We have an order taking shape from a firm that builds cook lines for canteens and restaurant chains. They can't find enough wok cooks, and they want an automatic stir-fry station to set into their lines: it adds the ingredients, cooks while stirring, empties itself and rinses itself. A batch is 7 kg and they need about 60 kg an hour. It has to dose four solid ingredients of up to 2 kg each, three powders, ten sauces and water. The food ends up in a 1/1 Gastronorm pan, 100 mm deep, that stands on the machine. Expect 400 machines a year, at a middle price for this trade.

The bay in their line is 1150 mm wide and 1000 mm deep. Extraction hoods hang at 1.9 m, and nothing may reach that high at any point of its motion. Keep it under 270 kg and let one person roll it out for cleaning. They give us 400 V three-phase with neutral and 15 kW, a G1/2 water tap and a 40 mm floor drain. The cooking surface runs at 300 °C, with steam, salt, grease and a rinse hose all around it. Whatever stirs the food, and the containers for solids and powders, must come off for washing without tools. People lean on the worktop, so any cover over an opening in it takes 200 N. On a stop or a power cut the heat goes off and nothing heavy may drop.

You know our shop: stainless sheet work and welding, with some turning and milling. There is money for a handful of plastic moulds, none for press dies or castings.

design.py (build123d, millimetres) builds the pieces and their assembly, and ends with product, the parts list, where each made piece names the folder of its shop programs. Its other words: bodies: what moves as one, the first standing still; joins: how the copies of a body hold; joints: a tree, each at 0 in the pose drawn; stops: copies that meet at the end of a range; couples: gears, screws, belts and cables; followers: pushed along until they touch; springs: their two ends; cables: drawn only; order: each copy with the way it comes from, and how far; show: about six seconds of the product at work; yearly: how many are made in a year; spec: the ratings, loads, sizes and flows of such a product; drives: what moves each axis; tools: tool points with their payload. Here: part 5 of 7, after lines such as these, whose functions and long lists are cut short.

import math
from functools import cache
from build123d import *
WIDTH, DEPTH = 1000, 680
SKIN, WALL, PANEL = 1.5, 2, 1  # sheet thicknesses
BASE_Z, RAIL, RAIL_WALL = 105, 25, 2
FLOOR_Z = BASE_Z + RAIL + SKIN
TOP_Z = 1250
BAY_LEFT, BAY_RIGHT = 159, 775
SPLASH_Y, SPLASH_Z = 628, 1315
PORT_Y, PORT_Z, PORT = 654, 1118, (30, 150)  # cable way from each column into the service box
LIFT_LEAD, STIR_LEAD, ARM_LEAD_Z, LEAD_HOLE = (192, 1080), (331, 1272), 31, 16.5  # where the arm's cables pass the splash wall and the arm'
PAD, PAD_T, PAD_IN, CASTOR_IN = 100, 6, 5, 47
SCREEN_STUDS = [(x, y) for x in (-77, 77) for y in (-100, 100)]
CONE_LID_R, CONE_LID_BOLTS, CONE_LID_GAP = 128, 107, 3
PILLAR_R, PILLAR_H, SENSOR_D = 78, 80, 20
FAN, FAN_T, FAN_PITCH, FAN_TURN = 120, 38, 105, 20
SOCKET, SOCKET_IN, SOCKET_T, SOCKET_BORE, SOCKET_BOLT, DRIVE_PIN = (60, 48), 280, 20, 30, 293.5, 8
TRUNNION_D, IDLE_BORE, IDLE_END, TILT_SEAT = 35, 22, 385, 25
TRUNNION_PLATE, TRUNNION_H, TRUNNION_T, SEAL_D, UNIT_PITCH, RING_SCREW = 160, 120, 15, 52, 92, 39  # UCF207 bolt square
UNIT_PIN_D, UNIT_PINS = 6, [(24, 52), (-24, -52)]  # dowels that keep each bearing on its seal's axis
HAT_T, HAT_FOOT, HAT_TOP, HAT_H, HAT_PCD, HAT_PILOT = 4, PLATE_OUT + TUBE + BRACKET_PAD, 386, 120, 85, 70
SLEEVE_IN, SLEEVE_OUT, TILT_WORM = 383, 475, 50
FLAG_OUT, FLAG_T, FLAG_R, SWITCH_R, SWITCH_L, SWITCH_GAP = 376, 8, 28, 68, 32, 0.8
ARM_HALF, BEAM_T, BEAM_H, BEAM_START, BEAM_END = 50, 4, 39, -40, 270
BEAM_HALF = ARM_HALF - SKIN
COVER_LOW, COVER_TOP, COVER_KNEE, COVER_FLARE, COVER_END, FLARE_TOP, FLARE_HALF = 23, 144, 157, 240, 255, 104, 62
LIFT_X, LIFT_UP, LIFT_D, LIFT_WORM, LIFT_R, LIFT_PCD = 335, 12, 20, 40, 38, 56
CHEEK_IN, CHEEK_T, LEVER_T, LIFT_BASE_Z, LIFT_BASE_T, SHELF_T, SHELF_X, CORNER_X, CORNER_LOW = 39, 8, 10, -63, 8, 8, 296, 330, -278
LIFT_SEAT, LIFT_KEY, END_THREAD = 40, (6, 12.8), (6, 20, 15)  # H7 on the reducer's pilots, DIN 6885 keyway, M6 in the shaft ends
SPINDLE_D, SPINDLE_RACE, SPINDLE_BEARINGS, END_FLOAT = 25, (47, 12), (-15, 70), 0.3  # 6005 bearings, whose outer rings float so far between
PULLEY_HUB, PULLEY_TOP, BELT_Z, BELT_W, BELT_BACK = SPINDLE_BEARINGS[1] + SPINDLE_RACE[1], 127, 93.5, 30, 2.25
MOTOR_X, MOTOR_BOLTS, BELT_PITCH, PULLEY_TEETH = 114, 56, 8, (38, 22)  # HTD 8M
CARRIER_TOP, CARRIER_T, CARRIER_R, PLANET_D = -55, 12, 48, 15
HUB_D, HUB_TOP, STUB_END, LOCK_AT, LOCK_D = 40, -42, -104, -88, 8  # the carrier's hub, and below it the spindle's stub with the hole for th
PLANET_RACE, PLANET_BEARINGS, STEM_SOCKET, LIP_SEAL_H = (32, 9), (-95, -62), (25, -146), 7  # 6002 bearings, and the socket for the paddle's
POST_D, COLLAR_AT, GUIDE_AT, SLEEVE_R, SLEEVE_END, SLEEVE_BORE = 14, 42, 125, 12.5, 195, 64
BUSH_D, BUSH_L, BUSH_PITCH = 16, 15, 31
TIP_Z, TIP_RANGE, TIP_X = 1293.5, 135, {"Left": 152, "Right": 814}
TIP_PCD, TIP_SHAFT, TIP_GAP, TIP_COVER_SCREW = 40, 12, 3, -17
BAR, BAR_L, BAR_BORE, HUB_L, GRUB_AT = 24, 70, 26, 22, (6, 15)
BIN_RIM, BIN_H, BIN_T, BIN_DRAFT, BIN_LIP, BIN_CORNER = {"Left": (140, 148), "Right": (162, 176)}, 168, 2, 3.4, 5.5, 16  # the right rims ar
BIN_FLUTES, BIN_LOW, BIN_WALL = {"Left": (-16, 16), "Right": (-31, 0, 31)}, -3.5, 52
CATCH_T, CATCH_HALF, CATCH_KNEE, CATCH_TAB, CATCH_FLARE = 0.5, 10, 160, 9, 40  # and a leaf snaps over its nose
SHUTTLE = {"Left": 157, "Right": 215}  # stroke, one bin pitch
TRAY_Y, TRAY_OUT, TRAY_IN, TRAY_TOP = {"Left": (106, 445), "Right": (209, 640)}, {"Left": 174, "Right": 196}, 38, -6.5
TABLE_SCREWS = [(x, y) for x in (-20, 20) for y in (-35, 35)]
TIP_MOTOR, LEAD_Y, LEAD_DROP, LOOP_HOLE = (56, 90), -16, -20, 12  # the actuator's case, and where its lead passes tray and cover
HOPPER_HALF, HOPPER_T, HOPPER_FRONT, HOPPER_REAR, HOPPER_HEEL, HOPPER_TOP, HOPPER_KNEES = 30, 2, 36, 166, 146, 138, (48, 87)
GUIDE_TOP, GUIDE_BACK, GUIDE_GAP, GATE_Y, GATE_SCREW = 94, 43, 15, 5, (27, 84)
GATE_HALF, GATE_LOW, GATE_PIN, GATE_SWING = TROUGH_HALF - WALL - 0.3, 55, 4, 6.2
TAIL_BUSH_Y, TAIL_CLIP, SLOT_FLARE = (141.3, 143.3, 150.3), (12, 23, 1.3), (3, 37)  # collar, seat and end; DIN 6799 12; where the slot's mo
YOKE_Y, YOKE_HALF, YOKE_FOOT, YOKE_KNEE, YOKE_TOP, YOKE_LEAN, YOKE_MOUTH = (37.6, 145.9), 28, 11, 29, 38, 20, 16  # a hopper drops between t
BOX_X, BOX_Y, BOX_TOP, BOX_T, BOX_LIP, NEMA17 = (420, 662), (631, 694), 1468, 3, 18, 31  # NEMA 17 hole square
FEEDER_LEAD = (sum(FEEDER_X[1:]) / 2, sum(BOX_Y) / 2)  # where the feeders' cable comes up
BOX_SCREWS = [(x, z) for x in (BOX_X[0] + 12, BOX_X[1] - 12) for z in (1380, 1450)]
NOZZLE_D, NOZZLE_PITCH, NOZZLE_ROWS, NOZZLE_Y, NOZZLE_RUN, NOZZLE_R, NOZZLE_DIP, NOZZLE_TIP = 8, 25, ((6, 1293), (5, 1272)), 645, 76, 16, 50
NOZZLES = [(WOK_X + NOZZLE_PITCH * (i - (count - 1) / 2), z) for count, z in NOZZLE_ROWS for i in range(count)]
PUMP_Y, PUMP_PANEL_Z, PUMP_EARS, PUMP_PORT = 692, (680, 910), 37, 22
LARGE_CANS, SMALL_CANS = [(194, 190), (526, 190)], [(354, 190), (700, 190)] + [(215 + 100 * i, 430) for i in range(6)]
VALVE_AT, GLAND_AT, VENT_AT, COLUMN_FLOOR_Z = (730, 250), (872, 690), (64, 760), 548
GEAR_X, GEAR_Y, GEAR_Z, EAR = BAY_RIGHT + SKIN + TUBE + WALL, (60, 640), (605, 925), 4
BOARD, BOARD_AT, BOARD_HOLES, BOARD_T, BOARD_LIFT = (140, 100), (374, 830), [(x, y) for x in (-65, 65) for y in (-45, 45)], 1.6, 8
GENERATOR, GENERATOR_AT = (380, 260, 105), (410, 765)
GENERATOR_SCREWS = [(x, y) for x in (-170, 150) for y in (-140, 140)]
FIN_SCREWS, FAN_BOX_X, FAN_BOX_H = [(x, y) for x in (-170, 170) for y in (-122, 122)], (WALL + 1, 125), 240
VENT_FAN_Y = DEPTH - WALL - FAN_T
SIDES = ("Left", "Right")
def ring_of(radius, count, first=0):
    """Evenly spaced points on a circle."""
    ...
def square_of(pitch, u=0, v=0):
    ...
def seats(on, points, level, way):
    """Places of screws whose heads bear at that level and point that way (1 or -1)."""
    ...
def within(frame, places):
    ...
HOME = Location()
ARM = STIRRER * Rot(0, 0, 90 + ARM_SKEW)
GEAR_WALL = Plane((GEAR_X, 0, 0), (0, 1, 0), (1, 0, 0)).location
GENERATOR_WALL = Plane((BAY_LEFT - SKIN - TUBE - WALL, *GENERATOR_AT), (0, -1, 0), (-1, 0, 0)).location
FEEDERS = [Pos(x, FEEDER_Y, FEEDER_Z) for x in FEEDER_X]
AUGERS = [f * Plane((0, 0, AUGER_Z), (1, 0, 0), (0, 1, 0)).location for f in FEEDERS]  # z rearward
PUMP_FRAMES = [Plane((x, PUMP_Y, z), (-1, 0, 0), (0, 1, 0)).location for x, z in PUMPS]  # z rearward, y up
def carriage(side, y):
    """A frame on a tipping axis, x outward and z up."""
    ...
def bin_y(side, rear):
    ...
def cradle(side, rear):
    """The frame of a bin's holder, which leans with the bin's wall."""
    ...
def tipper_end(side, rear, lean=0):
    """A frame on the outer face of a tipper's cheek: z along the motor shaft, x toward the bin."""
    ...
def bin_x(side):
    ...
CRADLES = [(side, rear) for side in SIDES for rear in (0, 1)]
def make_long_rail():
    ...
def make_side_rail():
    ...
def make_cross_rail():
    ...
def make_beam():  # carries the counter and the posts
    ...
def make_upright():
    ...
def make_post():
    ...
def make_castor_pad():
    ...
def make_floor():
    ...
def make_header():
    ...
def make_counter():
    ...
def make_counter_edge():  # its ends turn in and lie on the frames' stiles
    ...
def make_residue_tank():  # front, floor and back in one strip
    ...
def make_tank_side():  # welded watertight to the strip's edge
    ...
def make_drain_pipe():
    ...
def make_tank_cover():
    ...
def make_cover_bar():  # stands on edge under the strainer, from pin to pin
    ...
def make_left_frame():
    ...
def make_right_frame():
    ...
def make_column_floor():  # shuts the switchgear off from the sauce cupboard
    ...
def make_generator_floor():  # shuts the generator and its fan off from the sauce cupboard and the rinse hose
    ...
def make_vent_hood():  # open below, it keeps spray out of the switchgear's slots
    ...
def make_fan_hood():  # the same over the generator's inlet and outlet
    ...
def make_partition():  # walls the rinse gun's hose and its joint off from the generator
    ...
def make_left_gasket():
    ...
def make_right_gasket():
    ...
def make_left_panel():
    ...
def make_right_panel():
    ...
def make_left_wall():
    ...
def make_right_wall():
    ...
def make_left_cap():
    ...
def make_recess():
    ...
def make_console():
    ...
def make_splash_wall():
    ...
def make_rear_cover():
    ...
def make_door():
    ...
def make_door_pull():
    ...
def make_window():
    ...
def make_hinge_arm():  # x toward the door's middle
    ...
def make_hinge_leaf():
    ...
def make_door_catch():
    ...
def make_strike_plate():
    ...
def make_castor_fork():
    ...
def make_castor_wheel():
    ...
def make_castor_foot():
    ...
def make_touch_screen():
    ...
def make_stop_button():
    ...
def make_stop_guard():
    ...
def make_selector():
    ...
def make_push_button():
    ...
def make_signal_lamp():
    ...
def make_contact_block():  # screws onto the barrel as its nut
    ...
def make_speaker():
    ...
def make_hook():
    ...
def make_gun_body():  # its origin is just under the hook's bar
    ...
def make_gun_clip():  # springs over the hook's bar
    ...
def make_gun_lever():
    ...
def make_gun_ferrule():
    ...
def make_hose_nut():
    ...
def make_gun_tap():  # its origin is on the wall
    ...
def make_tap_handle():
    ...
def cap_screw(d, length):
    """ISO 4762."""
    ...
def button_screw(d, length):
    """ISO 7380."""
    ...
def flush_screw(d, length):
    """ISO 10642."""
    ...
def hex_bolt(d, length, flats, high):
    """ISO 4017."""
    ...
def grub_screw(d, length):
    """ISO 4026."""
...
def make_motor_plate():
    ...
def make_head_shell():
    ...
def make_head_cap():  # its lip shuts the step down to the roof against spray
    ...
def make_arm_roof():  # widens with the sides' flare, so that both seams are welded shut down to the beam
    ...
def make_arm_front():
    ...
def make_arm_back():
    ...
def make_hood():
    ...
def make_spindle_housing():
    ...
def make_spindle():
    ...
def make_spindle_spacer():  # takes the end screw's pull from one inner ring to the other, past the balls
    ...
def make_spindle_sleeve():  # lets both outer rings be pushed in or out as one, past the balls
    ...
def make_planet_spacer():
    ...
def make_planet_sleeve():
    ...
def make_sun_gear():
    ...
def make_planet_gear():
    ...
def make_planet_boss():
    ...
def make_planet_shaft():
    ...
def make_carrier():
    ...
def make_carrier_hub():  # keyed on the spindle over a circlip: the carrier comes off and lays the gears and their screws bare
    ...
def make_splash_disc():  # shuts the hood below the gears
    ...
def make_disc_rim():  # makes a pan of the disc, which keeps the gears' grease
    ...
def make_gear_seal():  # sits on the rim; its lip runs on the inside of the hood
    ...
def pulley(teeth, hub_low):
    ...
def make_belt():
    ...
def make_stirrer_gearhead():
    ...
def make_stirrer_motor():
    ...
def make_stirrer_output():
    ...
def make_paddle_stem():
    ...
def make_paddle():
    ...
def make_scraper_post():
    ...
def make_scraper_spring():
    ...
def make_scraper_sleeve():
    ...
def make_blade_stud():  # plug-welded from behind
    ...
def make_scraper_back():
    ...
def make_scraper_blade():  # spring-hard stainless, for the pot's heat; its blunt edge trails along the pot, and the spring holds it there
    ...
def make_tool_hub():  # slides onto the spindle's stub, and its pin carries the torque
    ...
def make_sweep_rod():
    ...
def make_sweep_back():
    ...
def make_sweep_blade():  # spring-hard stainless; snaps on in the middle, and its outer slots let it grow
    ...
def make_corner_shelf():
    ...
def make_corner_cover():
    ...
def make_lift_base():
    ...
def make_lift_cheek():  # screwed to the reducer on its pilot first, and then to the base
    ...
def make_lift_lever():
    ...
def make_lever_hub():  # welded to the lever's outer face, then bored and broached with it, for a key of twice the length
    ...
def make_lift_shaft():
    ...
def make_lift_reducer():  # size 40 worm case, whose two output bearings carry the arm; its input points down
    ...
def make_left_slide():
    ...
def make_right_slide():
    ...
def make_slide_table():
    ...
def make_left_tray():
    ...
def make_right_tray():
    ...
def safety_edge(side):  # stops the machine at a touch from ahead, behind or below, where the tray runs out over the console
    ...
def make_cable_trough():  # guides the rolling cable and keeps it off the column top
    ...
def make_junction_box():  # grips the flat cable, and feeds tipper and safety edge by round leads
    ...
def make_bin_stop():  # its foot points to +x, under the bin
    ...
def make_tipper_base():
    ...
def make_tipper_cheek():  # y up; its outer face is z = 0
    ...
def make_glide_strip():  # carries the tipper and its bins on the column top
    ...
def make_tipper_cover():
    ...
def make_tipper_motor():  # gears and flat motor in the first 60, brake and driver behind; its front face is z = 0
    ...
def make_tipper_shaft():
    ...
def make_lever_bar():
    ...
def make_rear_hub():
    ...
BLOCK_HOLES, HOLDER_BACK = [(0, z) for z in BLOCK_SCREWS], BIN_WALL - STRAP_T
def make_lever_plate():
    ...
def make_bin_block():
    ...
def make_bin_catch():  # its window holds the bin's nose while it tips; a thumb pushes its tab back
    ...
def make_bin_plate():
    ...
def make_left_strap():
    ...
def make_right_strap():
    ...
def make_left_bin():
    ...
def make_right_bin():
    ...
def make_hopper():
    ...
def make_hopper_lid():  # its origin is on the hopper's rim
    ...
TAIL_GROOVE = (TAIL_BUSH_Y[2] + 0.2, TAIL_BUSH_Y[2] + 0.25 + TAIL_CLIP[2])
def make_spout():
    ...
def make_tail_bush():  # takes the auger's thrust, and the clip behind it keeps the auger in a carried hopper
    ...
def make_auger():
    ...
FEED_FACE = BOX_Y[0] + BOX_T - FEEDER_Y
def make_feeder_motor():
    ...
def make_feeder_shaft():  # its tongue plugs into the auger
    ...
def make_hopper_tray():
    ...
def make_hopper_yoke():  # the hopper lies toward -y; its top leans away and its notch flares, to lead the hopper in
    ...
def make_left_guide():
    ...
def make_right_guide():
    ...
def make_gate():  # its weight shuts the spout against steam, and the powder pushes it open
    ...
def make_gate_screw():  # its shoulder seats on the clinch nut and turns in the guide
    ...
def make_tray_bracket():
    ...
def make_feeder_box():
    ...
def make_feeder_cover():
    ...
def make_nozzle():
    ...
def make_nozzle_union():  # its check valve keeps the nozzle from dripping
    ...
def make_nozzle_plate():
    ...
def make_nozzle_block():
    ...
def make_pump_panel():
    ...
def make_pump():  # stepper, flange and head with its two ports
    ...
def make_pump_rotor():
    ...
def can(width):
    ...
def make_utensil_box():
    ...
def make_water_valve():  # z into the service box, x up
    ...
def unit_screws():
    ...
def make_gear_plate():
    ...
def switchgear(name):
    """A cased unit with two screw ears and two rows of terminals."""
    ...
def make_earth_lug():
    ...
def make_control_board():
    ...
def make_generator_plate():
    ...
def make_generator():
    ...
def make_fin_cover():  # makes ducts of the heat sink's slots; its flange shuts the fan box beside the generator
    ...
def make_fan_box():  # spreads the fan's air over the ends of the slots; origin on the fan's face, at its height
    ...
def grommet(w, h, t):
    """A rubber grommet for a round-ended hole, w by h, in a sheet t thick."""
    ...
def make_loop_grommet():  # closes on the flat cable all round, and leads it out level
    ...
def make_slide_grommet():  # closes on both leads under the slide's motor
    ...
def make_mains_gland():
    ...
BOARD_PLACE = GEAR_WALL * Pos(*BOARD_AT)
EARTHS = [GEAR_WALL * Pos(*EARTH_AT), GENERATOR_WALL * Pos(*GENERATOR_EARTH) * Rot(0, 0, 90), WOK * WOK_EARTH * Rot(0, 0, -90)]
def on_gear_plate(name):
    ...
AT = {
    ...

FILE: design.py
    "Lever grub screw": [p for c in CRADLES for p in within(tipper_end(*c, BIN_DRAFT), seats("X", [(0, TIP_GAP + z) for z in GRUB_AT], -11, -1))],
    "Lever plate": [cradle(side, 0) for side in SIDES],
    "Bin plate": [cradle(side, 0) for side in SIDES],
    "Left strap": [cradle("Left", 1)],
    "Right strap": [cradle("Right", 1)],
    "Bin block": [cradle(side, 0) for side in SIDES],
    "Bin catch": [cradle(*c) for c in CRADLES],
    "Bin catch screw": [p for side in SIDES for p in within(cradle(side, 1), seats("X", BLOCK_HOLES, HOLDER_BACK - CATCH_T, -1))],
    "Lever plate washer": [p for side in SIDES for p in within(cradle(side, 0), seats("X", BLOCK_HOLES, BAR / 2, -1))],
    "Lever plate screw": [p for side in SIDES for p in within(cradle(side, 0), seats("X", BLOCK_HOLES, BAR / 2 - 0.8, -1))],
    "Left bin": [carriage("Left", bin_y("Left", rear)) * Pos(bin_x("Left"), 0, BIN_LOW) for rear in (0, 1)],
    "Right bin": [carriage("Right", bin_y("Right", rear)) * Pos(bin_x("Right"), 0, BIN_LOW) for rear in (0, 1)],
    # powder feeders
    "Feeder box": [HOME],
    "Feeder cover": [HOME],
    "Feeder cover screw": seats("Y", BOX_SCREWS, BOX_Y[1] + SKIN, 1),
    "Hopper tray": FEEDERS,
    "Hopper yoke": [f * Pos(0, y, 0) * Rot(0, 0, turn) for f in FEEDERS for y, turn in zip(YOKE_Y, (180, 0))],
    "Tray bracket": FEEDERS,
    "Left guide": FEEDERS,
    "Right guide": FEEDERS,
    "Gate": FEEDERS,
    "Gate screw": [p for way in (-1, 1) for f in FEEDERS for p in within(f, seats("X", [GATE_SCREW], way * (GATE_HALF - SKIN + 0.9), way))],
    "Gate nut": [p for way in (-1, 1) for f in FEEDERS for p in within(f, seats("X", [GATE_SCREW], way * (GATE_HALF - SKIN), -way))],
    "Hopper": FEEDERS,
    "Hopper lid": [f * Pos(0, 0, HOPPER_TOP) for f in FEEDERS],
    "Spout": AUGERS,
    "Tail bush": AUGERS,
    "Auger": AUGERS,
    "Auger clip": [f * Pos(0, 0, TAIL_GROOVE[0]) for f in AUGERS],
    "Feeder motor": AUGERS,
    "Feeder shaft": AUGERS,
    "Feeder motor screw": [p for f in AUGERS for p in within(f, seats("Z", square_of(NEMA17), FEED_FACE - BOX_T, -1))],
    # liquids
    "Nozzle plate": [HOME],
    "Nozzle block": [HOME],
    "Nozzle": [Pos(x, NOZZLE_Y, z) for x, z in NOZZLES],
    "Nozzle union": seats("Y", NOZZLES, NOZZLE_Y, 1),
    "Pump panel": [HOME],
    "Pump": PUMP_FRAMES,
    "Pump rotor": PUMP_FRAMES,
    "Pump screw": [p for f in PUMP_FRAMES for p in within(f, seats("Z", [(-PUMP_EARS, 0), (PUMP_EARS, 0)], EAR, 1))],
    "Pump nut": [p for f in PUMP_FRAMES for p in within(f, seats("Z", [(-PUMP_EARS, 0), (PUMP_EARS, 0)], -WALL, -1))],
    "Large can": [Pos(x, y, FLOOR_Z) for x, y in LARGE_CANS],
    "Small can": [Pos(x, y, FLOOR_Z) for x, y in SMALL_CANS],
    "Utensil box": [Pos(870, 140, FLOOR_Z)],
    "Water valve": [Plane((BAY_LEFT, *VALVE_AT), (0, 0, 1), (1, 0, 0)).location],
    "Valve nut": seats("X", [VALVE_AT], BAY_LEFT - SKIN, -1),
    # electrics
    "Gear plate": [GEAR_WALL],
    "Drive supply": on_gear_plate("Drive supply"),
    "Fuse block": on_gear_plate("Fuse block"),
    "Control supply": on_gear_plate("Control supply"),
    "Mains filter": on_gear_plate("Mains filter"),
    "Servo driver": on_gear_plate("Servo driver"),
    "Safety relay": on_gear_plate("Safety relay"),
    "Limiter": on_gear_plate("Limiter"),
    "Contactor": on_gear_plate("Contactor"),
    "Breaker": on_gear_plate("Breaker"),
    "Unit screw": within(GEAR_WALL, seats("Z", unit_screws(), EAR, 1)),
    "Unit nut": within(GEAR_WALL, seats("Z", unit_screws(), -WALL, -1)),
    "Control board": [BOARD_PLACE * Pos(0, 0, BOARD_LIFT)],
    "Board standoff": within(BOARD_PLACE, seats("Z", BOARD_HOLES, -WALL, 1)),
    "Board screw": within(BOARD_PLACE, seats("Z", BOARD_HOLES, BOARD_LIFT + BOARD_T, 1)),
    "Generator plate": [GENERATOR_WALL],
    "Generator": [GENERATOR_WALL],
    "Generator screw": within(GENERATOR_WALL, seats("Z", GENERATOR_SCREWS, EAR, 1)),
    "Generator nut": within(GENERATOR_WALL, seats("Z", GENERATOR_SCREWS, -WALL, -1)),
    "Fin cover": [GENERATOR_WALL],
    "Fin screw": within(GENERATOR_WALL, seats("Z", FIN_SCREWS, GENERATOR[2] + PANEL, 1)),
    "Fan box": [Pos(0, VENT_FAN_Y, VENT_AT[1])],
    "Vent fan screw": seats("Y", square_of(FAN_PITCH, *VENT_AT), VENT_FAN_Y - PANEL, -1),
    "Vent fan nut": seats("Y", square_of(FAN_PITCH, *VENT_AT), DEPTH, 1),
    "Port grommet": [Plane((x, PORT_Y, PORT_Z), (0, 1, 0), (1, 0, 0)).location for x in (BAY_LEFT - SKIN, BAY_RIGHT)],
    "Lead grommet": seats("Y", [LIFT_LEAD, STIR_LEAD], SPLASH_Y, 1) + within(ARM, seats("X", [(0, ARM_LEAD_Z)], COVER_END + 2 - SKIN, 1)) + [Pos(*FEEDER_LEAD, SPLASH_Z - SKIN)],
    "Earth stud": EARTHS,
    "Earth nut": [f * Pos(0, 0, 3) for f in EARTHS],
    "Earth lug": EARTHS,
    "Mains gland": seats("Y", [GLAND_AT], DEPTH, 1),
    "Gland nut": seats("Y", [GLAND_AT], DEPTH - WALL, -1),
}

if __name__ == "__main__":
    assembly = Compound(children=[
        *[place * make_long_rail() for place in AT["Long rail"]],  # Long rail
        *[place * make_side_rail() for place in AT["Side rail"]],  # Side rail
        *[place * make_cross_rail() for place in AT["Cross rail"]],  # Cross rail
        *[place * make_castor_pad() for place in AT["Castor pad"]],  # Castor pad
        *[place * make_castor_fork() for place in AT["Castor fork"]],  # Castor fork
        *[place * make_castor_wheel() for place in AT["Castor wheel"]],  # Castor wheel
        *[place * make_castor_foot() for place in AT["Castor foot"]],  # Castor foot
        *[place * nut(12, 18, 10.8) for place in AT["Castor nut"]],  # Castor nut
        *[place * make_floor() for place in AT["Floor"]],  # Floor
        *[place * make_upright() for place in AT["Upright"]],  # Upright
        *[place * make_beam() for place in AT["Beam"]],  # Beam
        *[place * make_post() for place in AT["Post"]],  # Post
        *[place * make_header() for place in AT["Header"]],  # Header
        *[place * make_counter() for place in AT["Counter"]],  # Counter
        *[place * make_counter_edge() for place in AT["Counter edge"]],  # Counter edge
        *[place * make_residue_tank() for place in AT["Residue tank"]],  # Residue tank
        *[place * make_tank_side() for place in AT["Tank side"]],  # Tank side
        *[place * make_drain_pipe() for place in AT["Drain pipe"]],  # Drain pipe
        *[place * make_tank_cover() for place in AT["Tank cover"]],  # Tank cover
        *[place * make_cover_bar() for place in AT["Cover bar"]],  # Cover bar
        *[place * bush(0, 6, 0, 16) for place in AT["Cover pin"]],  # Cover pin
        *[place * make_left_frame() for place in AT["Left frame"]],  # Left frame
        *[place * make_right_frame() for place in AT["Right frame"]],  # Right frame
        *[place * make_column_floor() for place in AT["Column floor"]],  # Column floor
        *[place * make_generator_floor() for place in AT["Generator floor"]],  # Generator floor
        *[place * make_vent_hood() for place in AT["Vent hood"]],  # Vent hood
        *[place * make_fan_hood() for place in AT["Fan hood"]],  # Fan hood
        *[place * make_left_wall() for place in AT["Left wall"]],  # Left wall
        *[place * make_right_wall() for place in AT["Right wall"]],  # Right wall
        *[place * make_left_cap() for place in AT["Left cap"]],  # Left cap
        *[place * make_recess() for place in AT["Recess"]],  # Recess
        *[place * make_partition() for place in AT["Partition"]],  # Partition
        *[place * make_console() for place in AT["Console"]],  # Console
        *[place * make_splash_wall() for place in AT["Splash wall"]],  # Splash wall
        *[place * make_left_gasket() for place in AT["Left gasket"]],  # Left gasket
        *[place * make_right_gasket() for place in AT["Right gasket"]],  # Right gasket
        *[place * make_left_panel() for place in AT["Left panel"]],  # Left panel
        *[place * make_right_panel() for place in AT["Right panel"]],  # Right panel
        *[place * cap_screw(4, 6) for place in AT["Panel screw"]],  # Panel screw
        *[place * clinch_nut(4) for place in AT["Left frame nut"]],  # Left frame nut
        *[place * clinch_nut(4) for place in AT["Right frame nut"]],  # Right frame nut
        *[place * make_rear_cover() for place in AT["Rear cover"]],  # Rear cover
        *[place * button_screw(4, 6) for place in AT["Rear screw"]],  # Rear screw
        *[place * clinch_nut(4) for place in AT["Wall nut"]],  # Wall nut
        *[place * make_door() for place in AT["Door"]],  # Door
        *[place * make_door_pull() for place in AT["Door pull"]],  # Door pull
        *[place * make_window() for place in AT["Window"]],  # Window
        *[place * make_hinge_arm() for place in AT["Hinge arm"]],  # Hinge arm
        *[place * make_hinge_leaf() for place in AT["Hinge leaf"]],  # Hinge leaf
        *[place * make_door_catch() for place in AT["Door catch"]],  # Door catch
        *[place * make_strike_plate() for place in AT["Strike plate"]],  # Strike plate
        *[place * button_screw(3, 8) for place in AT["Catch screw"]],  # Catch screw
        *[place * clinch_nut(3) for place in AT["Header nut"]],  # Header nut
        *[place * make_touch_screen() for place in AT["Touch screen"]],  # Touch screen
        *[place * nut(4, 7, 3.2) for place in AT["Screen nut"]],  # Screen nut
        *[place * make_stop_guard() for place in AT["Stop guard"]],  # Stop guard
        *[place * make_stop_button() for place in AT["Stop button"]],  # Stop button
        *[place * make_selector() for place in AT["Selector"]],  # Selector
        *[place * make_push_button() for place in AT["Push button"]],  # Push button
        *[place * make_signal_lamp() for place in AT["Signal lamp"]],  # Signal lamp
        *[place * make_contact_block() for place in AT["Contact block"]],  # Contact block
        *[place * make_speaker() for place in AT["Speaker"]],  # Speaker
        *[place * make_hook() for place in AT["Hook"]],  # Hook
        *[place * make_gun_body() for place in AT["Gun body"]],  # Gun body
        *[place * make_gun_lever() for place in AT["Gun lever"]],  # Gun lever
        *[place * make_gun_clip() for place in AT["Gun clip"]],  # Gun clip
        *[place * make_gun_ferrule() for place in AT["Gun ferrule"]],  # Gun ferrule
        *[place * make_hose_nut() for place in AT["Gun nut"]],  # Gun nut
        *[place * make_gun_tap() for place in AT["Gun tap"]],  # Gun tap
        *[place * make_tap_handle() for place in AT["Tap handle"]],  # Tap handle
        *[place * make_hose_nut() for place in AT["Tap hose nut"]],  # Tap hose nut
        *[place * nut(16, 22, 6) for place in AT["Tap nut"]],  # Tap nut
        *[place * make_drum() for place in AT["Drum"]],  # Drum
        *[place * make_support_ring() for place in AT["Support ring"]],  # Support ring
        *[place * make_ledge() for place in AT["Ledge"]],  # Ledge
        *[place * make_pot_ledge() for place in AT["Pot ledge"]],  # Pot ledge
        *[place * make_socket() for place in AT["Socket"]],  # Socket
        *[place * make_drive_socket() for place in AT["Drive socket"]],  # Drive socket
        *[place * make_pot() for place in AT["Pot"]],  # Pot
        *[place * bush(0, 5, -16, 0) for place in AT["Pot stud"]],  # Pot stud
        *[place * nut(5, 8, 4.7) for place in AT["Pot nut"]],  # Pot nut
        *[place * make_rim_seal() for place in AT["Rim seal"]],  # Rim seal
        *[place * make_rim_ring() for place in AT["Rim ring"]],  # Rim ring
        *[place * make_blanket() for place in AT["Blanket"]],  # Blanket
        *[place * make_mica_liner() for place in AT["Mica liner"]],  # Mica liner
        *[place * make_coil_former() for place in AT["Coil former"]],  # Coil former
        *[place * winding(0) for place in AT["Inner winding"]],  # Inner winding
        *[place * winding(1) for place in AT["Middle winding"]],  # Middle winding
        *[place * winding(2) for place in AT["Outer winding"]],  # Outer winding
        *[place * make_ferrite() for place in AT["Ferrite"]],  # Ferrite
        *[place * make_pot_sensor() for place in AT["Pot sensor"]],  # Pot sensor
        *[place * make_wall_sensor() for place in AT["Wall sensor"]],  # Wall sensor
        *[place * make_wall_sensor() for place in AT["Limit sensor"]],  # Limit sensor
        *[place * bush(6, 7, -10, 0) for place in AT["Former insert"]],  # Former insert
        *[place * make_pillar() for place in AT["Pillar"]],  # Pillar
        *[place * cap_screw(6, 12) for place in AT["Pillar screw"]],  # Pillar screw
        *[place * make_cone() for place in AT["Cone"]],  # Cone
        *[place * button_screw(5, 8) for place in AT["Cone screw"]],  # Cone screw
        *[place * make_fan_deck() for place in AT["Fan deck"]],  # Fan deck
        *[place * clinch_nut(4) for place in AT["Deck nut"]],  # Deck nut
        *[place * make_vent_baffle() for place in AT["Vent baffle"]],  # Vent baffle
        *[place * make_coil_terminal() for place in AT["Coil terminal"]],  # Coil terminal
        *[place * make_signal_socket() for place in AT["Signal socket"]],  # Signal socket
        *[place * make_signal_plug() for place in AT["Signal plug"]],  # Signal plug
        *[place * bush(0, 5, 0, 12) for place in AT["Terminal stud"]],  # Terminal stud
        *[place * nut(5, 8, 4.7) for place in AT["Terminal nut"]],  # Terminal nut
        *[place * make_cone_lid() for place in AT["Cone lid"]],  # Cone lid
        *[place * bush(4.3, 10, 0, CONE_LID_GAP) for place in AT["Lid spacer"]],  # Lid spacer
        *[place * cap_screw(4, 12) for place in AT["Lid screw"]],  # Lid screw
        *[place * make_fan() for place in AT["Fan"]],  # Fan
        *[place * cap_screw(4, 45) for place in AT["Coil fan screw"]],  # Coil fan screw
        *[place * nut(4, 7, 3.2) for place in AT["Coil fan nut"]],  # Coil fan nut
        *[place * make_trunnion_plate() for place in AT["Trunnion plate"]],  # Trunnion plate
        *[place * make_bracket_pad() for place in AT["Bracket pad"]],  # Bracket pad
        *[place * lip_seal(TRUNNION_D, SEAL_D) for place in AT["Trunnion seal"]],  # Trunnion seal
        *[place * make_flange_bearing() for place in AT["Flange bearing"]],  # Flange bearing
        *[place * make_flange_bearing_ring() for place in AT["Flange bearing ring"]],  # Flange bearing ring
        *[place * grub_screw(8, 8) for place in AT["Ring grub screw"]],  # Ring grub screw
        *[place * hex_bolt(12, 30, 18, 7.5) for place in AT["Bearing bolt"]],  # Bearing bolt
        *[place * bush(0, UNIT_PIN_D, 0, 24) for place in AT["Bearing pin"]],  # Bearing pin
        *[place * make_idle_shaft() for place in AT["Idle shaft"]],  # Idle shaft
        *[place * make_lead_bush() for place in AT["Lead bush"]],  # Lead bush
        *[place * make_drive_shaft() for place in AT["Drive shaft"]],  # Drive shaft
        *[place * cap_screw(6, 10) for place in AT["Idle lock screw"]],  # Idle lock screw
        *[place * spring_pin(DRIVE_PIN, 50) for place in AT["Drive pin"]],  # Drive pin
        *[place * key(8, 7, 56) for place in AT["Tilt key"]],  # Tilt key
        *[place * make_torque_bracket() for place in AT["Torque bracket"]],  # Torque bracket
        *[place * bush(6.4, 17, 0, 3) for place in AT["Bracket washer"]],  # Bracket washer
        *[place * cap_screw(6, 16) for place in AT["Bracket screw"]],  # Bracket screw
        *[place * make_tilt_reducer() for place in AT["Tilt reducer"]],  # Tilt reducer

        *[place * hollow_output(TILT_SEAT, 40, SLEEVE_IN, SLEEVE_OUT, 8, 15.8) for place in AT["Tilt output"]],  # Tilt output
        *[place * make_planetary_stage() for place in AT["Tilt planetary"]],  # Tilt planetary
        *[place * make_servo_motor() for place in AT["Tilt servo"]],  # Tilt servo
        *[place * cap_screw(6, 14) for place in AT["Reducer screw"]],  # Reducer screw
        *[place * bush(6.4, 32, 0, 3) for place in AT["End washer"]],  # End washer
        *[place * button_screw(6, 16) for place in AT["End screw"]],  # End screw
        *[place * make_tilt_flag() for place in AT["Tilt flag"]],  # Tilt flag
        *[place * grub_screw(4, 10) for place in AT["Flag screw"]],  # Flag screw
        *[place * make_switch_bracket() for place in AT["Switch bracket"]],  # Switch bracket
        *[place * bush(0, 8, -SWITCH_L, 0) for place in AT["Home switch"]],  # Home switch
        *[place * nut(8, 13, 4) for place in AT["Switch nut"]],  # Switch nut
        *[place * make_corner_shelf() for place in AT["Corner shelf"]],  # Corner shelf
        *[place * make_corner_cover() for place in AT["Corner cover"]],  # Corner cover
        *[place * button_screw(5, 8) for place in AT["Corner screw"]],  # Corner screw
        *[place * make_lift_base() for place in AT["Lift base"]],  # Lift base
        *[place * bush(6.4, 17, 0, 3) for place in AT["Lift washer"]],  # Lift washer
        *[place * cap_screw(6, 18) for place in AT["Lift bolt"]],  # Lift bolt
        *[place * make_lift_cheek() for place in AT["Lift cheek"]],  # Lift cheek
        *[place * make_lift_reducer() for place in AT["Lift reducer"]],  # Lift reducer
        *[place * hollow_output(LIFT_D, 30, -CHEEK_IN, CHEEK_IN, *LIFT_KEY) for place in AT["Lift output"]],  # Lift output
        *[place * make_planetary_stage() for place in AT["Lift planetary"]],  # Lift planetary
        *[place * make_servo_motor() for place in AT["Lift servo"]],  # Lift servo
        *[place * flush_screw(5, 16) for place in AT["Lift cheek screw"]],  # Lift cheek screw
        *[place * cap_screw(5, 16) for place in AT["Foot screw"]],  # Foot screw
        *[place * hex_bolt(8, 70, 13, 5.3) for place in AT["Arm stop"]],  # Arm stop
        *[place * nut(8, 13, 6.8) for place in AT["Stop nut"]],  # Stop nut
        *[place * bush(20.1, 28, 0, BEAM_HALF - CHEEK_IN) for place in AT["Lift shim"]],  # Lift shim
        *[place * make_lift_shaft() for place in AT["Lift shaft"]],  # Lift shaft
        *[place * key(6, 6, 40) for place in AT["Lift key"]],  # Lift key
        *[place * key(6, 6, 18) for place in AT["Lever key"]],  # Lever key
        *[place * make_lift_lever() for place in AT["Lift lever"]],  # Lift lever
        *[place * make_lever_hub() for place in AT["Lever hub"]],  # Lever hub
        *[place * button_screw(6, 20) for place in AT["Lever screw"]],  # Lever screw
        *[place * nut(6, 10, 5.2) for place in AT["Lever nut"]],  # Lever nut
        *[place * spring_pin(6, BEAM_T + LEVER_T) for place in AT["Lever pin"]],  # Lever pin
        *[place * make_arm_beam() for place in AT["Arm beam"]],  # Arm beam
        *[place * make_arm_roof() for place in AT["Arm roof"]],  # Arm roof
        *[place * make_arm_front() for place in AT["Arm front"]],  # Arm front
        *[place * make_arm_back() for place in AT["Arm back"]],  # Arm back
        *[place * make_head_shell() for place in AT["Head shell"]],  # Head shell
        *[place * make_head_cap() for place in AT["Head cap"]],  # Head cap
        *[place * button_screw(4, 6) for place in AT["Arm screw"]],  # Arm screw
        *[place * make_hood() for place in AT["Hood"]],  # Hood
        *[place * make_spindle_housing() for place in AT["Spindle housing"]],  # Spindle housing
        *[place * make_sun_gear() for place in AT["Sun gear"]],  # Sun gear
        *[place * cap_screw(5, 50) for place in AT["Sun screw"]],  # Sun screw
        *[place * outer_ring(SPINDLE_D, *SPINDLE_RACE) for place in AT["Spindle bearing"]],  # Spindle bearing
        *[place * inner_ring(SPINDLE_D, *SPINDLE_RACE) for place in AT["Spindle bearing ring"]],  # Spindle bearing ring
        *[place * circlip(SPINDLE_RACE[0]) for place in AT["Spindle circlip"]],  # Spindle circlip
        *[place * make_spindle_sleeve() for place in AT["Spindle sleeve"]],  # Spindle sleeve
        *[place * lip_seal(30, SPINDLE_RACE[0]) for place in AT["Spindle seal"]],  # Spindle seal
        *[place * make_stirrer_gearhead() for place in AT["Stirrer gearhead"]],  # Stirrer gearhead
        *[place * make_stirrer_motor() for place in AT["Stirrer motor"]],  # Stirrer motor
        *[place * make_stirrer_output() for place in AT["Stirrer output"]],  # Stirrer output
        *[place * make_motor_plate() for place in AT["Motor plate"]],  # Motor plate
        *[place * flush_screw(5, 16) for place in AT["Gearhead screw"]],  # Gearhead screw
        *[place * bush(5.3, 10, 0, 1) for place in AT["Motor washer"]],  # Motor washer
        *[place * button_screw(5, 10) for place in AT["Stirrer motor screw"]],  # Stirrer motor screw
        *[place * pulley(PULLEY_TEETH[0], PULLEY_HUB) for place in AT["Spindle pulley"]],  # Spindle pulley
        *[place * pulley(PULLEY_TEETH[1], PULLEY_HUB) for place in AT["Motor pulley"]],  # Motor pulley
        *[place * key(6, 6, 32) for place in AT["Pulley key"]],  # Pulley key
        *[place * make_belt() for place in AT["Belt"]],  # Belt
        *[place * make_spindle() for place in AT["Spindle"]],  # Spindle
        *[place * make_spindle_spacer() for place in AT["Spindle spacer"]],  # Spindle spacer
        *[place * make_carrier() for place in AT["Carrier"]],  # Carrier
        *[place * make_carrier_hub() for place in AT["Carrier hub"]],  # Carrier hub
        *[place * key(8, 7, 14) for place in AT["Carrier key"]],  # Carrier key
        *[place * circlip(SPINDLE_D) for place in AT["Carrier circlip"]],  # Carrier circlip
        *[place * make_splash_disc() for place in AT["Splash disc"]],  # Splash disc
        *[place * make_disc_rim() for place in AT["Disc rim"]],  # Disc rim
        *[place * make_gear_seal() for place in AT["Gear seal"]],  # Gear seal
        *[place * make_planet_boss() for place in AT["Planet boss"]],  # Planet boss
        *[place * outer_ring(PLANET_D, *PLANET_RACE) for place in AT["Planet bearing"]],  # Planet bearing
        *[place * inner_ring(PLANET_D, *PLANET_RACE) for place in AT["Planet bearing ring"]],  # Planet bearing ring
        *[place * make_planet_spacer() for place in AT["Planet spacer"]],  # Planet spacer
        *[place * make_planet_sleeve() for place in AT["Planet sleeve"]],  # Planet sleeve
        *[place * circlip(PLANET_RACE[0]) for place in AT["Planet circlip"]],  # Planet circlip
        *[place * lip_seal(STEM_SOCKET[0], PLANET_RACE[0]) for place in AT["Planet seal"]],  # Planet seal
        *[place * make_planet_shaft() for place in AT["Planet shaft"]],  # Planet shaft
        *[place * make_planet_gear() for place in AT["Planet gear"]],  # Planet gear
        *[place * spring_pin(4, 24) for place in AT["Planet pin"]],  # Planet pin
        *[place * make_paddle_stem() for place in AT["Paddle stem"]],  # Paddle stem
        *[place * make_paddle() for place in AT["Paddle"]],  # Paddle
        *[place * lock_pin(5) for place in AT["Stem pin"]],  # Stem pin
        *[place * make_scraper_post() for place in AT["Scraper post"]],  # Scraper post
        *[place * make_scraper_spring() for place in AT["Scraper spring"]],  # Scraper spring
        *[place * make_scraper_sleeve() for place in AT["Scraper sleeve"]],  # Scraper sleeve
        *[place * bush(POST_D, BUSH_D, 0, BUSH_L) for place in AT["Scraper bush"]],  # Scraper bush
        *[place * lock_pin(5) for place in AT["Guide pin"]],  # Guide pin
        *[place * make_scraper_back() for place in AT["Scraper back"]],  # Scraper back
        *[place * make_scraper_blade() for place in AT["Scraper blade"]],  # Scraper blade
        *[place * make_tool_hub() for place in AT["Tool hub"]],  # Tool hub
        *[place * lock_pin(LOCK_D) for place in AT["Tool pin"]],  # Tool pin
        *[place * make_sweep_rod() for place in AT["Sweep rod"]],  # Sweep rod
        *[place * make_sweep_back() for place in AT["Sweep back"]],  # Sweep back
        *[place * make_sweep_blade() for place in AT["Sweep blade"]],  # Sweep blade
        *[place * make_blade_stud() for place in AT["Blade stud"]],  # Blade stud
        *[place * make_left_slide() for place in AT["Left slide"]],  # Left slide
        *[place * make_right_slide() for place in AT["Right slide"]],  # Right slide
        *[place * make_slide_table() for place in AT["Left table"]],  # Left table
        *[place * make_slide_table() for place in AT["Right table"]],  # Right table
        *[place * button_screw(4, 8) for place in AT["Slide screw"]],  # Slide screw
        *[place * make_left_tray() for place in AT["Left tray"]],  # Left tray
        *[place * make_right_tray() for place in AT["Right tray"]],  # Right tray
        *[place * button_screw(4, 8) for place in AT["Tray screw"]],  # Tray screw
        *[place * safety_edge("Left") for place in AT["Left safety edge"]],  # Left safety edge
        *[place * safety_edge("Right") for place in AT["Right safety edge"]],  # Right safety edge
        *[place * make_junction_box() for place in AT["Junction box"]],  # Junction box
        *[place * button_screw(4, 8) for place in AT["Junction screw"]],  # Junction screw
        *[place * make_bin_stop() for place in AT["Bin stop"]],  # Bin stop
        *[place * make_tipper_base() for place in AT["Tipper base"]],  # Tipper base
        *[place * make_glide_strip() for place in AT["Glide strip"]],  # Glide strip
        *[place * make_tipper_cover() for place in AT["Tipper cover"]],  # Tipper cover
        *[place * grommet(LOOP_HOLE, LOOP_HOLE, SKIN) for place in AT["Cover grommet"]],  # Cover grommet
        *[place * grommet(LOOP_HOLE, LOOP_HOLE, WALL) for place in AT["Tray grommet"]],  # Tray grommet
        *[place * make_loop_grommet() for place in AT["Loop grommet"]],  # Loop grommet
        *[place * make_cable_trough() for place in AT["Cable trough"]],  # Cable trough
        *[place * make_slide_grommet() for place in AT["Slide grommet"]],  # Slide grommet
        *[place * make_tipper_cheek() for place in AT["Tipper cheek"]],  # Tipper cheek
        *[place * bush(0, 14, 0, 25) for place in AT["Cheek pin"]],  # Cheek pin
        *[place * button_screw(4, 14) for place in AT["Tipper cheek screw"]],  # Tipper cheek screw
        *[place * clinch_nut(4) for place in AT["Tipper nut"]],  # Tipper nut
        *[place * button_screw(3, 6) for place in AT["Tipper cover screw"]],  # Tipper cover screw
        *[place * make_tipper_motor() for place in AT["Tipper motor"]],  # Tipper motor
        *[place * make_tipper_shaft() for place in AT["Tipper shaft"]],  # Tipper shaft
        *[place * button_screw(4, 16) for place in AT["Tipper motor screw"]],  # Tipper motor screw
        *[place * make_lever_bar() for place in AT["Lever bar"]],  # Lever bar
        *[place * make_rear_hub() for place in AT["Rear hub"]],  # Rear hub
        *[place * grub_screw(5, 6) for place in AT["Lever grub screw"]],  # Lever grub screw
        *[place * make_lever_plate() for place in AT["Lever plate"]],  # Lever plate
        *[place * make_bin_plate() for place in AT["Bin plate"]],  # Bin plate
        *[place * make_left_strap() for place in AT["Left strap"]],  # Left strap
        *[place * make_right_strap() for place in AT["Right strap"]],  # Right strap
        *[place * make_bin_block() for place in AT["Bin block"]],  # Bin block
        *[place * make_bin_catch() for place in AT["Bin catch"]],  # Bin catch
        *[place * button_screw(4, 6) for place in AT["Bin catch screw"]],  # Bin catch screw
        *[place * bush(4.3, 9, 0, 0.8) for place in AT["Lever plate washer"]],  # Lever plate washer
        *[place * button_screw(4, 40) for place in AT["Lever plate screw"]],  # Lever plate screw
        *[place * make_left_bin() for place in AT["Left bin"]],  # Left bin
        *[place * make_right_bin() for place in AT["Right bin"]],  # Right bin
        *[place * make_feeder_box() for place in AT["Feeder box"]],  # Feeder box
        *[place * make_feeder_cover() for place in AT["Feeder cover"]],  # Feeder cover
        *[place * button_screw(3, 5) for place in AT["Feeder cover screw"]],  # Feeder cover screw
        *[place * make_hopper_tray() for place in AT["Hopper tray"]],  # Hopper tray
        *[place * make_hopper_yoke() for place in AT["Hopper yoke"]],  # Hopper yoke
        *[place * make_tray_bracket() for place in AT["Tray bracket"]],  # Tray bracket
        *[place * make_left_guide() for place in AT["Left guide"]],  # Left guide
        *[place * make_right_guide() for place in AT["Right guide"]],  # Right guide
        *[place * make_gate() for place in AT["Gate"]],  # Gate
        *[place * make_gate_screw() for place in AT["Gate screw"]],  # Gate screw
        *[place * clinch_nut(3) for place in AT["Gate nut"]],  # Gate nut
        *[place * make_hopper() for place in AT["Hopper"]],  # Hopper
        *[place * make_hopper_lid() for place in AT["Hopper lid"]],  # Hopper lid
        *[place * make_spout() for place in AT["Spout"]],  # Spout
        *[place * make_tail_bush() for place in AT["Tail bush"]],  # Tail bush
        *[place * make_auger() for place in AT["Auger"]],  # Auger
        *[place * e_clip(*TAIL_CLIP) for place in AT["Auger clip"]],  # Auger clip
        *[place * make_feeder_motor() for place in AT["Feeder motor"]],  # Feeder motor
        *[place * make_feeder_shaft() for place in AT["Feeder shaft"]],  # Feeder shaft
        *[place * button_screw(3, 8) for place in AT["Feeder motor screw"]],  # Feeder motor screw
        *[place * make_nozzle_plate() for place in AT["Nozzle plate"]],  # Nozzle plate
        *[place * make_nozzle_block() for place in AT["Nozzle block"]],  # Nozzle block
        *[place * make_nozzle() for place in AT["Nozzle"]],  # Nozzle
        *[place * make_nozzle_union() for place in AT["Nozzle union"]],  # Nozzle union
        *[place * make_pump_panel() for place in AT["Pump panel"]],  # Pump panel
        *[place * make_pump() for place in AT["Pump"]],  # Pump
        *[place * make_pump_rotor() for place in AT["Pump rotor"]],  # Pump rotor
        *[place * button_screw(4, 8) for place in AT["Pump screw"]],  # Pump screw
        *[place * clinch_nut(4) for place in AT["Pump nut"]],  # Pump nut
        *[place * can(184) for place in AT["Large can"]],  # Large can
        *[place * can(88) for place in AT["Small can"]],  # Small can
        *[place * make_utensil_box() for place in AT["Utensil box"]],  # Utensil box
        *[place * make_water_valve() for place in AT["Water valve"]],  # Water valve
        *[place * nut(21, 27, 6) for place in AT["Valve nut"]],  # Valve nut
        *[place * make_gear_plate() for place in AT["Gear plate"]],  # Gear plate
        *[place * switchgear("Drive supply") for place in AT["Drive supply"]],  # Drive supply
        *[place * switchgear("Fuse block") for place in AT["Fuse block"]],  # Fuse block
        *[place * switchgear("Control supply") for place in AT["Control supply"]],  # Control supply
        *[place * switchgear("Mains filter") for place in AT["Mains filter"]],  # Mains filter
        *[place * switchgear("Servo driver") for place in AT["Servo driver"]],  # Servo driver
        *[place * switchgear("Safety relay") for place in AT["Safety relay"]],  # Safety relay
        *[place * switchgear("Limiter") for place in AT["Limiter"]],  # Limiter
        *[place * switchgear("Contactor") for place in AT["Contactor"]],  # Contactor
        *[place * switchgear("Breaker") for place in AT["Breaker"]],  # Breaker
        *[place * cap_screw(4, 8) for place in AT["Unit screw"]],  # Unit screw
        *[place * clinch_nut(4) for place in AT["Unit nut"]],  # Unit nut
        *[place * make_control_board() for place in AT["Control board"]],  # Control board
        *[place * bush(3, 4.2, 0, BOARD_LIFT + WALL) for place in AT["Board standoff"]],  # Board standoff
        *[place * button_screw(3, 6) for place in AT["Board screw"]],  # Board screw
        *[place * make_generator_plate() for place in AT["Generator plate"]],  # Generator plate
        *[place * make_generator() for place in AT["Generator"]],  # Generator
        *[place * cap_screw(4, 8) for place in AT["Generator screw"]],  # Generator screw
        *[place * clinch_nut(4) for place in AT["Generator nut"]],  # Generator nut
        *[place * make_fin_cover() for place in AT["Fin cover"]],  # Fin cover
        *[place * button_screw(4, 8) for place in AT["Fin screw"]],  # Fin screw
        *[place * make_fan_box() for place in AT["Fan box"]],  # Fan box
        *[place * cap_screw(4, 45) for place in AT["Vent fan screw"]],  # Vent fan screw
        *[place * clinch_nut(4) for place in AT["Vent fan nut"]],  # Vent fan nut
        *[place * grommet(*PORT, SKIN) for place in AT["Port grommet"]],  # Port grommet
        *[place * grommet(LEAD_HOLE, LEAD_HOLE, SKIN) for place in AT["Lead grommet"]],  # Lead grommet
        *[place * bush(0, 5, 0, 12) for place in AT["Earth stud"]],  # Earth stud
        *[place * nut(5, 8, 4.7) for place in AT["Earth nut"]],  # Earth nut
        *[place * make_earth_lug() for place in AT["Earth lug"]],  # Earth lug
        *[place * make_mains_gland() for place in AT["Mains gland"]],  # Mains gland
        *[place * nut(32, 41, 7) for place in AT["Gland nut"]],  # Gland nut
    ])

# ---------------------------------------------------------------- the product
STEEL = ("stainless steel 304", "stainless steel")
SPRING_STRIP = ("stainless spring steel 301", "stainless steel")
CASTOR = "levelling castor, 75 mm wheel, stem M12, 120 kg"
HINGE = "weld-on concealed pin hinge, 40 mm"
PANEL_TAPE = "self-adhesive closed-cell foam tape 21 x 1.5"
GUN = "rinse gun with lever valve and hanger clip"
TAP = "bulkhead elbow with mini ball valve, 3/8, barb for 6.4 bore hose"
COIL = "litz induction winding 16 mm2, glass-served, class H (180 C), three zones in series, with thermistor, 400 V 15 kW"
PAD_SENSOR = "surface sensor: insulated type K thermocouple in a ceramic pad 10 x 18 x 2, mineral-insulated tail 1.5 x 140"
CONNECTOR = "keyed and latched 16-pole connector, 150 C, with thermocouple contacts, 24 V 3 A"
SMALL_LOCK_PIN = "ball lock pin 5 x 25, round handle, stainless, 10 kN double shear"
SAFETY_EDGE = "clip-on safety edge 18 x 12, normally closed contact chain, 24 V, trips at 15 N"
UNIT = "stainless square flange ball bearing UCF207, bore 35, with grub screws"
TILT_DRIVE = "servo gear motor 48 V 200 W with brake and absolute encoder, planetary 15:1 and worm reducer size 50, 50:1, hollow shaft 25, 75 N m"
LIFT_DRIVE = "servo gear motor 48 V 200 W with brake and absolute encoder, planetary 15:1 and worm reducer size 40, 50:1, hollow shaft 20 in two sealed ball bearings, 65 N m"
STIR_DRIVE = "brushless right-angle gear motor 48 V 200 W with Hall sensors and multi-turn absolute encoder, 50:1, 60 rpm, 23 N m"
TIP_DRIVE = "integrated planetary servo actuator 56 x 90, flat outrunner motor 24 V 36 W, 36:1, 12 N m, with brake, encoders on motor and output, and RS-485 driver"
FEED_DRIVE = "geared stepper NEMA 17, 24 V 24 W, 5:1, 1.2 N m, with RS-485 driver, index sensor and tongued shaft"
PUMP = "peristaltic pump with NEMA 23 stepper and RS-485 driver, 24 V 30 W, tube 6.4 x 2.4, two M8 sockets on its flange"


def made(folder, material, finish):
    return {"folder": folder, "material": material, "finish": finish}


def standard(name):
    return {"bought": name}


def screw(name):
    """A standard fastener in A2 stainless steel."""
    return {"bought": name, "material": STEEL[0], "finish": STEEL[1]}


def clinch(name):
    """A self-clinching part of the hardened grade for stainless sheet: 35 HRC against the sheet's 90 HRB."""
    return {"bought": name, "material": "stainless steel A286, age-hardened", "finish": STEEL[1]}


def clip(name, grams):
    return {**bought(name, "stainless spring steel 1.4122", STEEL[1], grams), "flexible": True}


def bought(name, material, finish, grams, threads=None):
    return {"bought": name, "material": material, "finish": finish, "grams": grams, **({"threads": threads} if threads else {})}


def male(d, pitch, z0, z1, x=0, y=0):
    return {"male": True, "d": d, "pitch": pitch, "from": [x, y, z0], "to": [x, y, z1]}


def female(*sizes):
    return {**male(*sizes), "male": False}


def slide_unit(side, grams, threads):
    return bought(f"ball screw slide table actuator, stroke {SHUTTLE[side]}, 24 V 30 W stepper with RS-485 driver and home switch, 150 N", "aluminium", "aluminium", grams, threads)


TABLE_THREADS = [female(4, 0.7, TIP_Z + TRAY_TOP - WALL - TOP_Z, TIP_Z + TRAY_TOP - WALL - TOP_Z - 10, x, y) for x, y in TABLE_SCREWS]
WELD_STUD = bought("weld stud ISO 13918 PT M5 x 12", *STEEL, 2, [male(5, 0.8, 0, 12)])

PIECES = {
    # frame
    "Long rail": made("long_rail", *STEEL),
    "Side rail": made("side_rail", *STEEL),
    "Cross rail": made("cross_rail", *STEEL),
    "Castor pad": made("castor_pad", *STEEL),
    "Castor fork": bought(CASTOR, "steel", "chrome", 620, [male(12, 1.75, BASE_Z - PAD_T, BASE_Z - PAD_T + 20)]),
    "Castor wheel": bought(CASTOR, "nylon", "black plastic", 150),
    "Castor foot": bought(CASTOR, "steel", "chrome", 200),
    "Castor nut": screw("ISO4032 M12"),
    "Floor": made("floor", *STEEL),
    "Upright": made("upright", *STEEL),
    "Beam": made("beam", *STEEL),
    "Post": made("post", *STEEL),
    "Header": made("header", *STEEL),
    "Counter": made("counter", *STEEL),
    "Counter edge": made("counter_edge", *STEEL),
    "Residue tank": made("residue_tank", *STEEL),
    "Tank side": made("tank_side", *STEEL),
    "Drain pipe": made("drain_pipe", *STEEL),
    "Tank cover": made("tank_cover", *STEEL),
    "Cover bar": made("cover_bar", *STEEL),
    "Cover pin": bought("weld pin 6 x 16", *STEEL, 3.6),
    # skins
    "Left frame": made("left_frame", *STEEL),
    "Right frame": made("right_frame", *STEEL),
    "Column floor": made("column_floor", *STEEL),
    "Generator floor": made("generator_floor", *STEEL),
    "Vent hood": made("vent_hood", *STEEL),
    "Fan hood": made("fan_hood", *STEEL),
    "Left wall": made("left_wall", *STEEL),
    "Right wall": made("right_wall", *STEEL),
    "Left cap": made("left_cap", *STEEL),
    "Recess": made("recess", *STEEL),
    "Partition": made("partition", *STEEL),
    "Console": made("console", *STEEL),
    "Splash wall": made("splash_wall", *STEEL),
    "Left gasket": bought(PANEL_TAPE, "EPDM foam", "black rubber", 16),
    "Right gasket": bought(PANEL_TAPE, "EPDM foam", "black rubber", 16),
    "Left panel": made("left_panel", *STEEL),
    "Right panel": made("right_panel", *STEEL),
    "Panel screw": screw("ISO4762 M4x6"),
    "Left frame nut": clinch("CLINCH M4"),
    "Right frame nut": clinch("CLINCH M4"),
    "Rear cover": made("rear_cover", *STEEL),
    "Rear screw": screw("ISO7380 M4x6"),
    "Wall nut": clinch("CLINCH M4"),
    # doors
    "Door": made("door", *STEEL),
    "Door pull": made("door_pull", *STEEL),
    "Window": made("window", "PC", "clear"),
    "Hinge arm": bought(HINGE, "stainless steel 304", "stainless steel", 75),
    "Hinge leaf": bought(HINGE, "stainless steel 304", "stainless steel", 12),
    "Door catch": bought("magnetic catch 30 N", "ABS with ferrite magnet", "white plastic", 14),
    "Strike plate": bought("self-adhesive strike plate 24 x 13", "stainless steel 430", "stainless steel", 4),
    "Catch screw": screw("ISO7380 M3x8"),
    "Header nut": clinch("CLINCH M3"),
    # console
    "Touch screen": bought("panel computer 10.1 inch, 24 V 15 W, IP65 front", "aluminium", "#14161a plastic", 1100, [male(4, 0.7, 0, -8, x, y) for x, y in SCREEN_STUDS]),
    "Screen nut": screw("ISO4032 M4"),
    "Stop guard": bought("guard for a 22 mm emergency stop", "PC", "#e2b90f plastic", 22),
    "Stop button": bought("emergency stop head 22 mm, 40 mm mushroom", "PC", "#c8161b plastic", 40, [male(22, 1, 0, -16)]),
    "Selector": bought("selector head 22 mm, 2 positions", "PA6", "black plastic", 20, [male(22, 1, 0, -14)]),
    "Push button": bought("reset button head 22 mm, flush, 39 mm bezel", "stainless steel 304", "stainless steel", 45, [male(22, 1, 0, -14)]),
    "Signal lamp": bought("signal lamp head 22 mm, LED 24 V 0.5 W", "PC", "white plastic", 10, [male(22, 1, 0, -14)]),
    "Contact block": bought("screw-on terminal and contact block for 22 mm heads, 24 V 3 A", "PBT-GF30 V0", "dark grey plastic", 35, [female(22, 1, 0, -16)]),
    "Speaker": bought("splash-proof speaker 54 mm, 8 ohm 3 W, adhesive gasket", "steel and mylar", "black paint", 60),
    # rinse gun
    "Hook": made("hook", *STEEL),
    "Gun body": bought(GUN, "rubber-clad zinc", "black rubber", 260),
    "Gun lever": bought(GUN, "PA6", "#2a2a2e plastic", 25),
    "Gun clip": bought(GUN, "acetal (POM)", "black plastic", 2),
    "Gun ferrule": bought(GUN, "brass", "chrome", 50),
    "Gun nut": bought(GUN, "PP", "#1f6fb0 plastic", 8),
    "Gun tap": bought(TAP, "brass", "chrome", 180, [{"male": True, "d": 16, "pitch": 1.5, "from": [0, 0, 0], "to": [0, 16, 0]}]),
    "Tap handle": bought(TAP, "PA6", "#1f6fb0 plastic", 6),
    "Tap hose nut": bought(TAP, "PP", "#1f6fb0 plastic", 8),
    "Tap nut": bought("bulkhead nut M16 x 1.5", "brass", "chrome", 10, [female(16, 1.5, 0, 6)]),
    # wok
    "Drum": made("drum", *STEEL),
    "Support ring": made("support_ring", *STEEL),
    "Ledge": made("ledge", *STEEL),
    "Pot ledge": made("pot_ledge", *STEEL),
    "Socket": made("socket", *STEEL),
    "Drive socket": made("drive_socket", *STEEL),
    "Pot": made("pot", "steel DC01", "grey steel"),
    "Pot stud": bought("weld stud ISO 13918 PT M5 x 16", *STEEL, 2.4, [male(5, 0.8, 0, -16)]),
    "Pot nut": screw("ISO4032 M5"),
    "Rim seal": made("rim_seal", "silicone", "grey rubber"),
    "Rim ring": made("rim_ring", *STEEL),
    "Blanket": bought("silica fibre heat blanket 8 mm, formed", "silica fibre felt", "white felt", 220),
    "Mica liner": bought("formed mica paper 0.5 mm, 8 kV, 700 C", "mica", "grey ceramic", 190),
    "Coil former": made("coil_former", "PPS-GF40", "black plastic"),
    "Inner winding": bought(COIL, "copper litz", "copper", 300),
    "Middle winding": bought(COIL, "copper litz", "copper", 1500),
    "Outer winding": bought(COIL, "copper litz", "copper", 810),
    "Ferrite": bought("curved ferrite bar, MnZn, 165 long", "ferrite", "dark grey ceramic", 75),
    "Pot sensor": bought("sprung pot sensor: twin type K thermocouple with 350 C thermal cut-out", "stainless steel and ceramic", "stainless steel", 45),
    "Wall sensor": bought(PAD_SENSOR, "stainless steel and ceramic", "stainless steel", 4),
    "Limit sensor": bought(PAD_SENSOR, "stainless steel and ceramic", "stainless steel", 4),
    "Former insert": standard("INSERT M6x10"),
    "Pillar": bought("hexagon standoff M6 x 80, male and female", "brass", "brass", 55, [male(6, 1, PILLAR_H, PILLAR_H + 8), female(6, 1, 0, 14)]),
    "Pillar screw": screw("ISO4762 M6x12"),
    "Cone": made("cone", *STEEL),
    "Cone screw": screw("ISO7380 M5x8"),
    "Fan deck": made("fan_deck", *STEEL),
    "Deck nut": clinch("CLINCH M4"),
    "Vent baffle": made("vent_baffle", *STEEL),
    "Coil terminal": bought("finger-safe terminal block, 2 poles, 25 mm2, 1000 V 100 A", "steatite ceramic and brass", "white ceramic", 85),
    "Signal socket": bought(CONNECTOR, "PPS-GF40", "black plastic", 25),
    "Signal plug": bought(CONNECTOR, "PPS-GF40", "black plastic", 18),
    "Terminal stud": WELD_STUD,
    "Terminal nut": screw("ISO4032 M5"),
    "Cone lid": made("cone_lid", *STEEL),
    "Lid spacer": bought("spacer 4.3 x 10 x 3", *STEEL, 1.5),
    "Lid screw": screw("ISO4762 M4x12"),
    "Fan": bought("axial fan 120 x 120 x 38, 24 V 9 W, 185 m3/h, IP55", "PBT-GF30", "black plastic", 290),
    "Coil fan screw": screw("ISO4762 M4x45"),
    "Coil fan nut": screw("ISO4032 M4"),
    # tilt axis
    "Trunnion plate": made("trunnion_plate", *STEEL),
    "Bracket pad": made("bracket_pad", *STEEL),
    "Trunnion seal": bought("rotary shaft seal 35 x 52 x 7, FKM", "rubber FKM", "brown rubber", 16),
    "Flange bearing": bought(UNIT, "stainless steel 304", "stainless steel", 1284),
    "Flange bearing ring": bought(UNIT, "stainless steel 440C", "bright steel", 216, [{"male": False, "d": 8, "pitch": 1.25, "from": [23, 0, RING_SCREW], "to": [TRUNNION_D / 2, 0, RING_SCREW]}]),
    "Ring grub screw": screw("ISO4026 M8x8"),
    "Bearing bolt": screw("ISO4017 M12x30"),
    "Bearing pin": screw("ISO2338 6x24"),
    "Idle shaft": made("idle_shaft", *STEEL),
    "Lead bush": bought("push-in cable bush 22 x 20, rounded", "PA6", "black plastic", 2),
    "Drive shaft": made("drive_shaft", *STEEL),
    "Idle lock screw": screw("ISO4762 M6x10"),
    "Drive pin": bought("coiled spring pin ISO 8748 8 x 50, heavy duty", *STEEL, 15),
    "Tilt key": bought("parallel key DIN 6885 B 8 x 7 x 56", "stainless steel 316", "bright steel", 25),
    "Torque bracket": made("torque_bracket", *STEEL),
    "Bracket washer": bought("heavy washer DIN 7349 M6, 17 x 3", *STEEL, 4.6),
    "Bracket screw": screw("ISO4762 M6x16"),

    "Tilt reducer": bought(TILT_DRIVE, "aluminium", "#3b6ea8 paint", 3100, [female(6, 1, HAT_TOP, HAT_TOP + 12, x, y) for x, y in ring_of(HAT_PCD / 2, 4, 45)]),
    "Tilt output": bought(TILT_DRIVE, "steel", "bright steel", 520),
    "Tilt planetary": bought(TILT_DRIVE, "steel", "steel", 1000),
    "Tilt servo": bought(TILT_DRIVE, "aluminium", "black paint", 1500),
    "Reducer screw": screw("ISO4762 M6x14"),
    "End washer": bought("shaft end washer 6.4 x 32 x 3", "stainless steel 304", "stainless steel", 18),
    "End screw": screw("ISO7380 M6x16"),
    "Tilt flag": made("tilt_flag", *STEEL),
    "Flag screw": screw("ISO4026 M4x10"),
    "Switch bracket": made("switch_bracket", *STEEL),
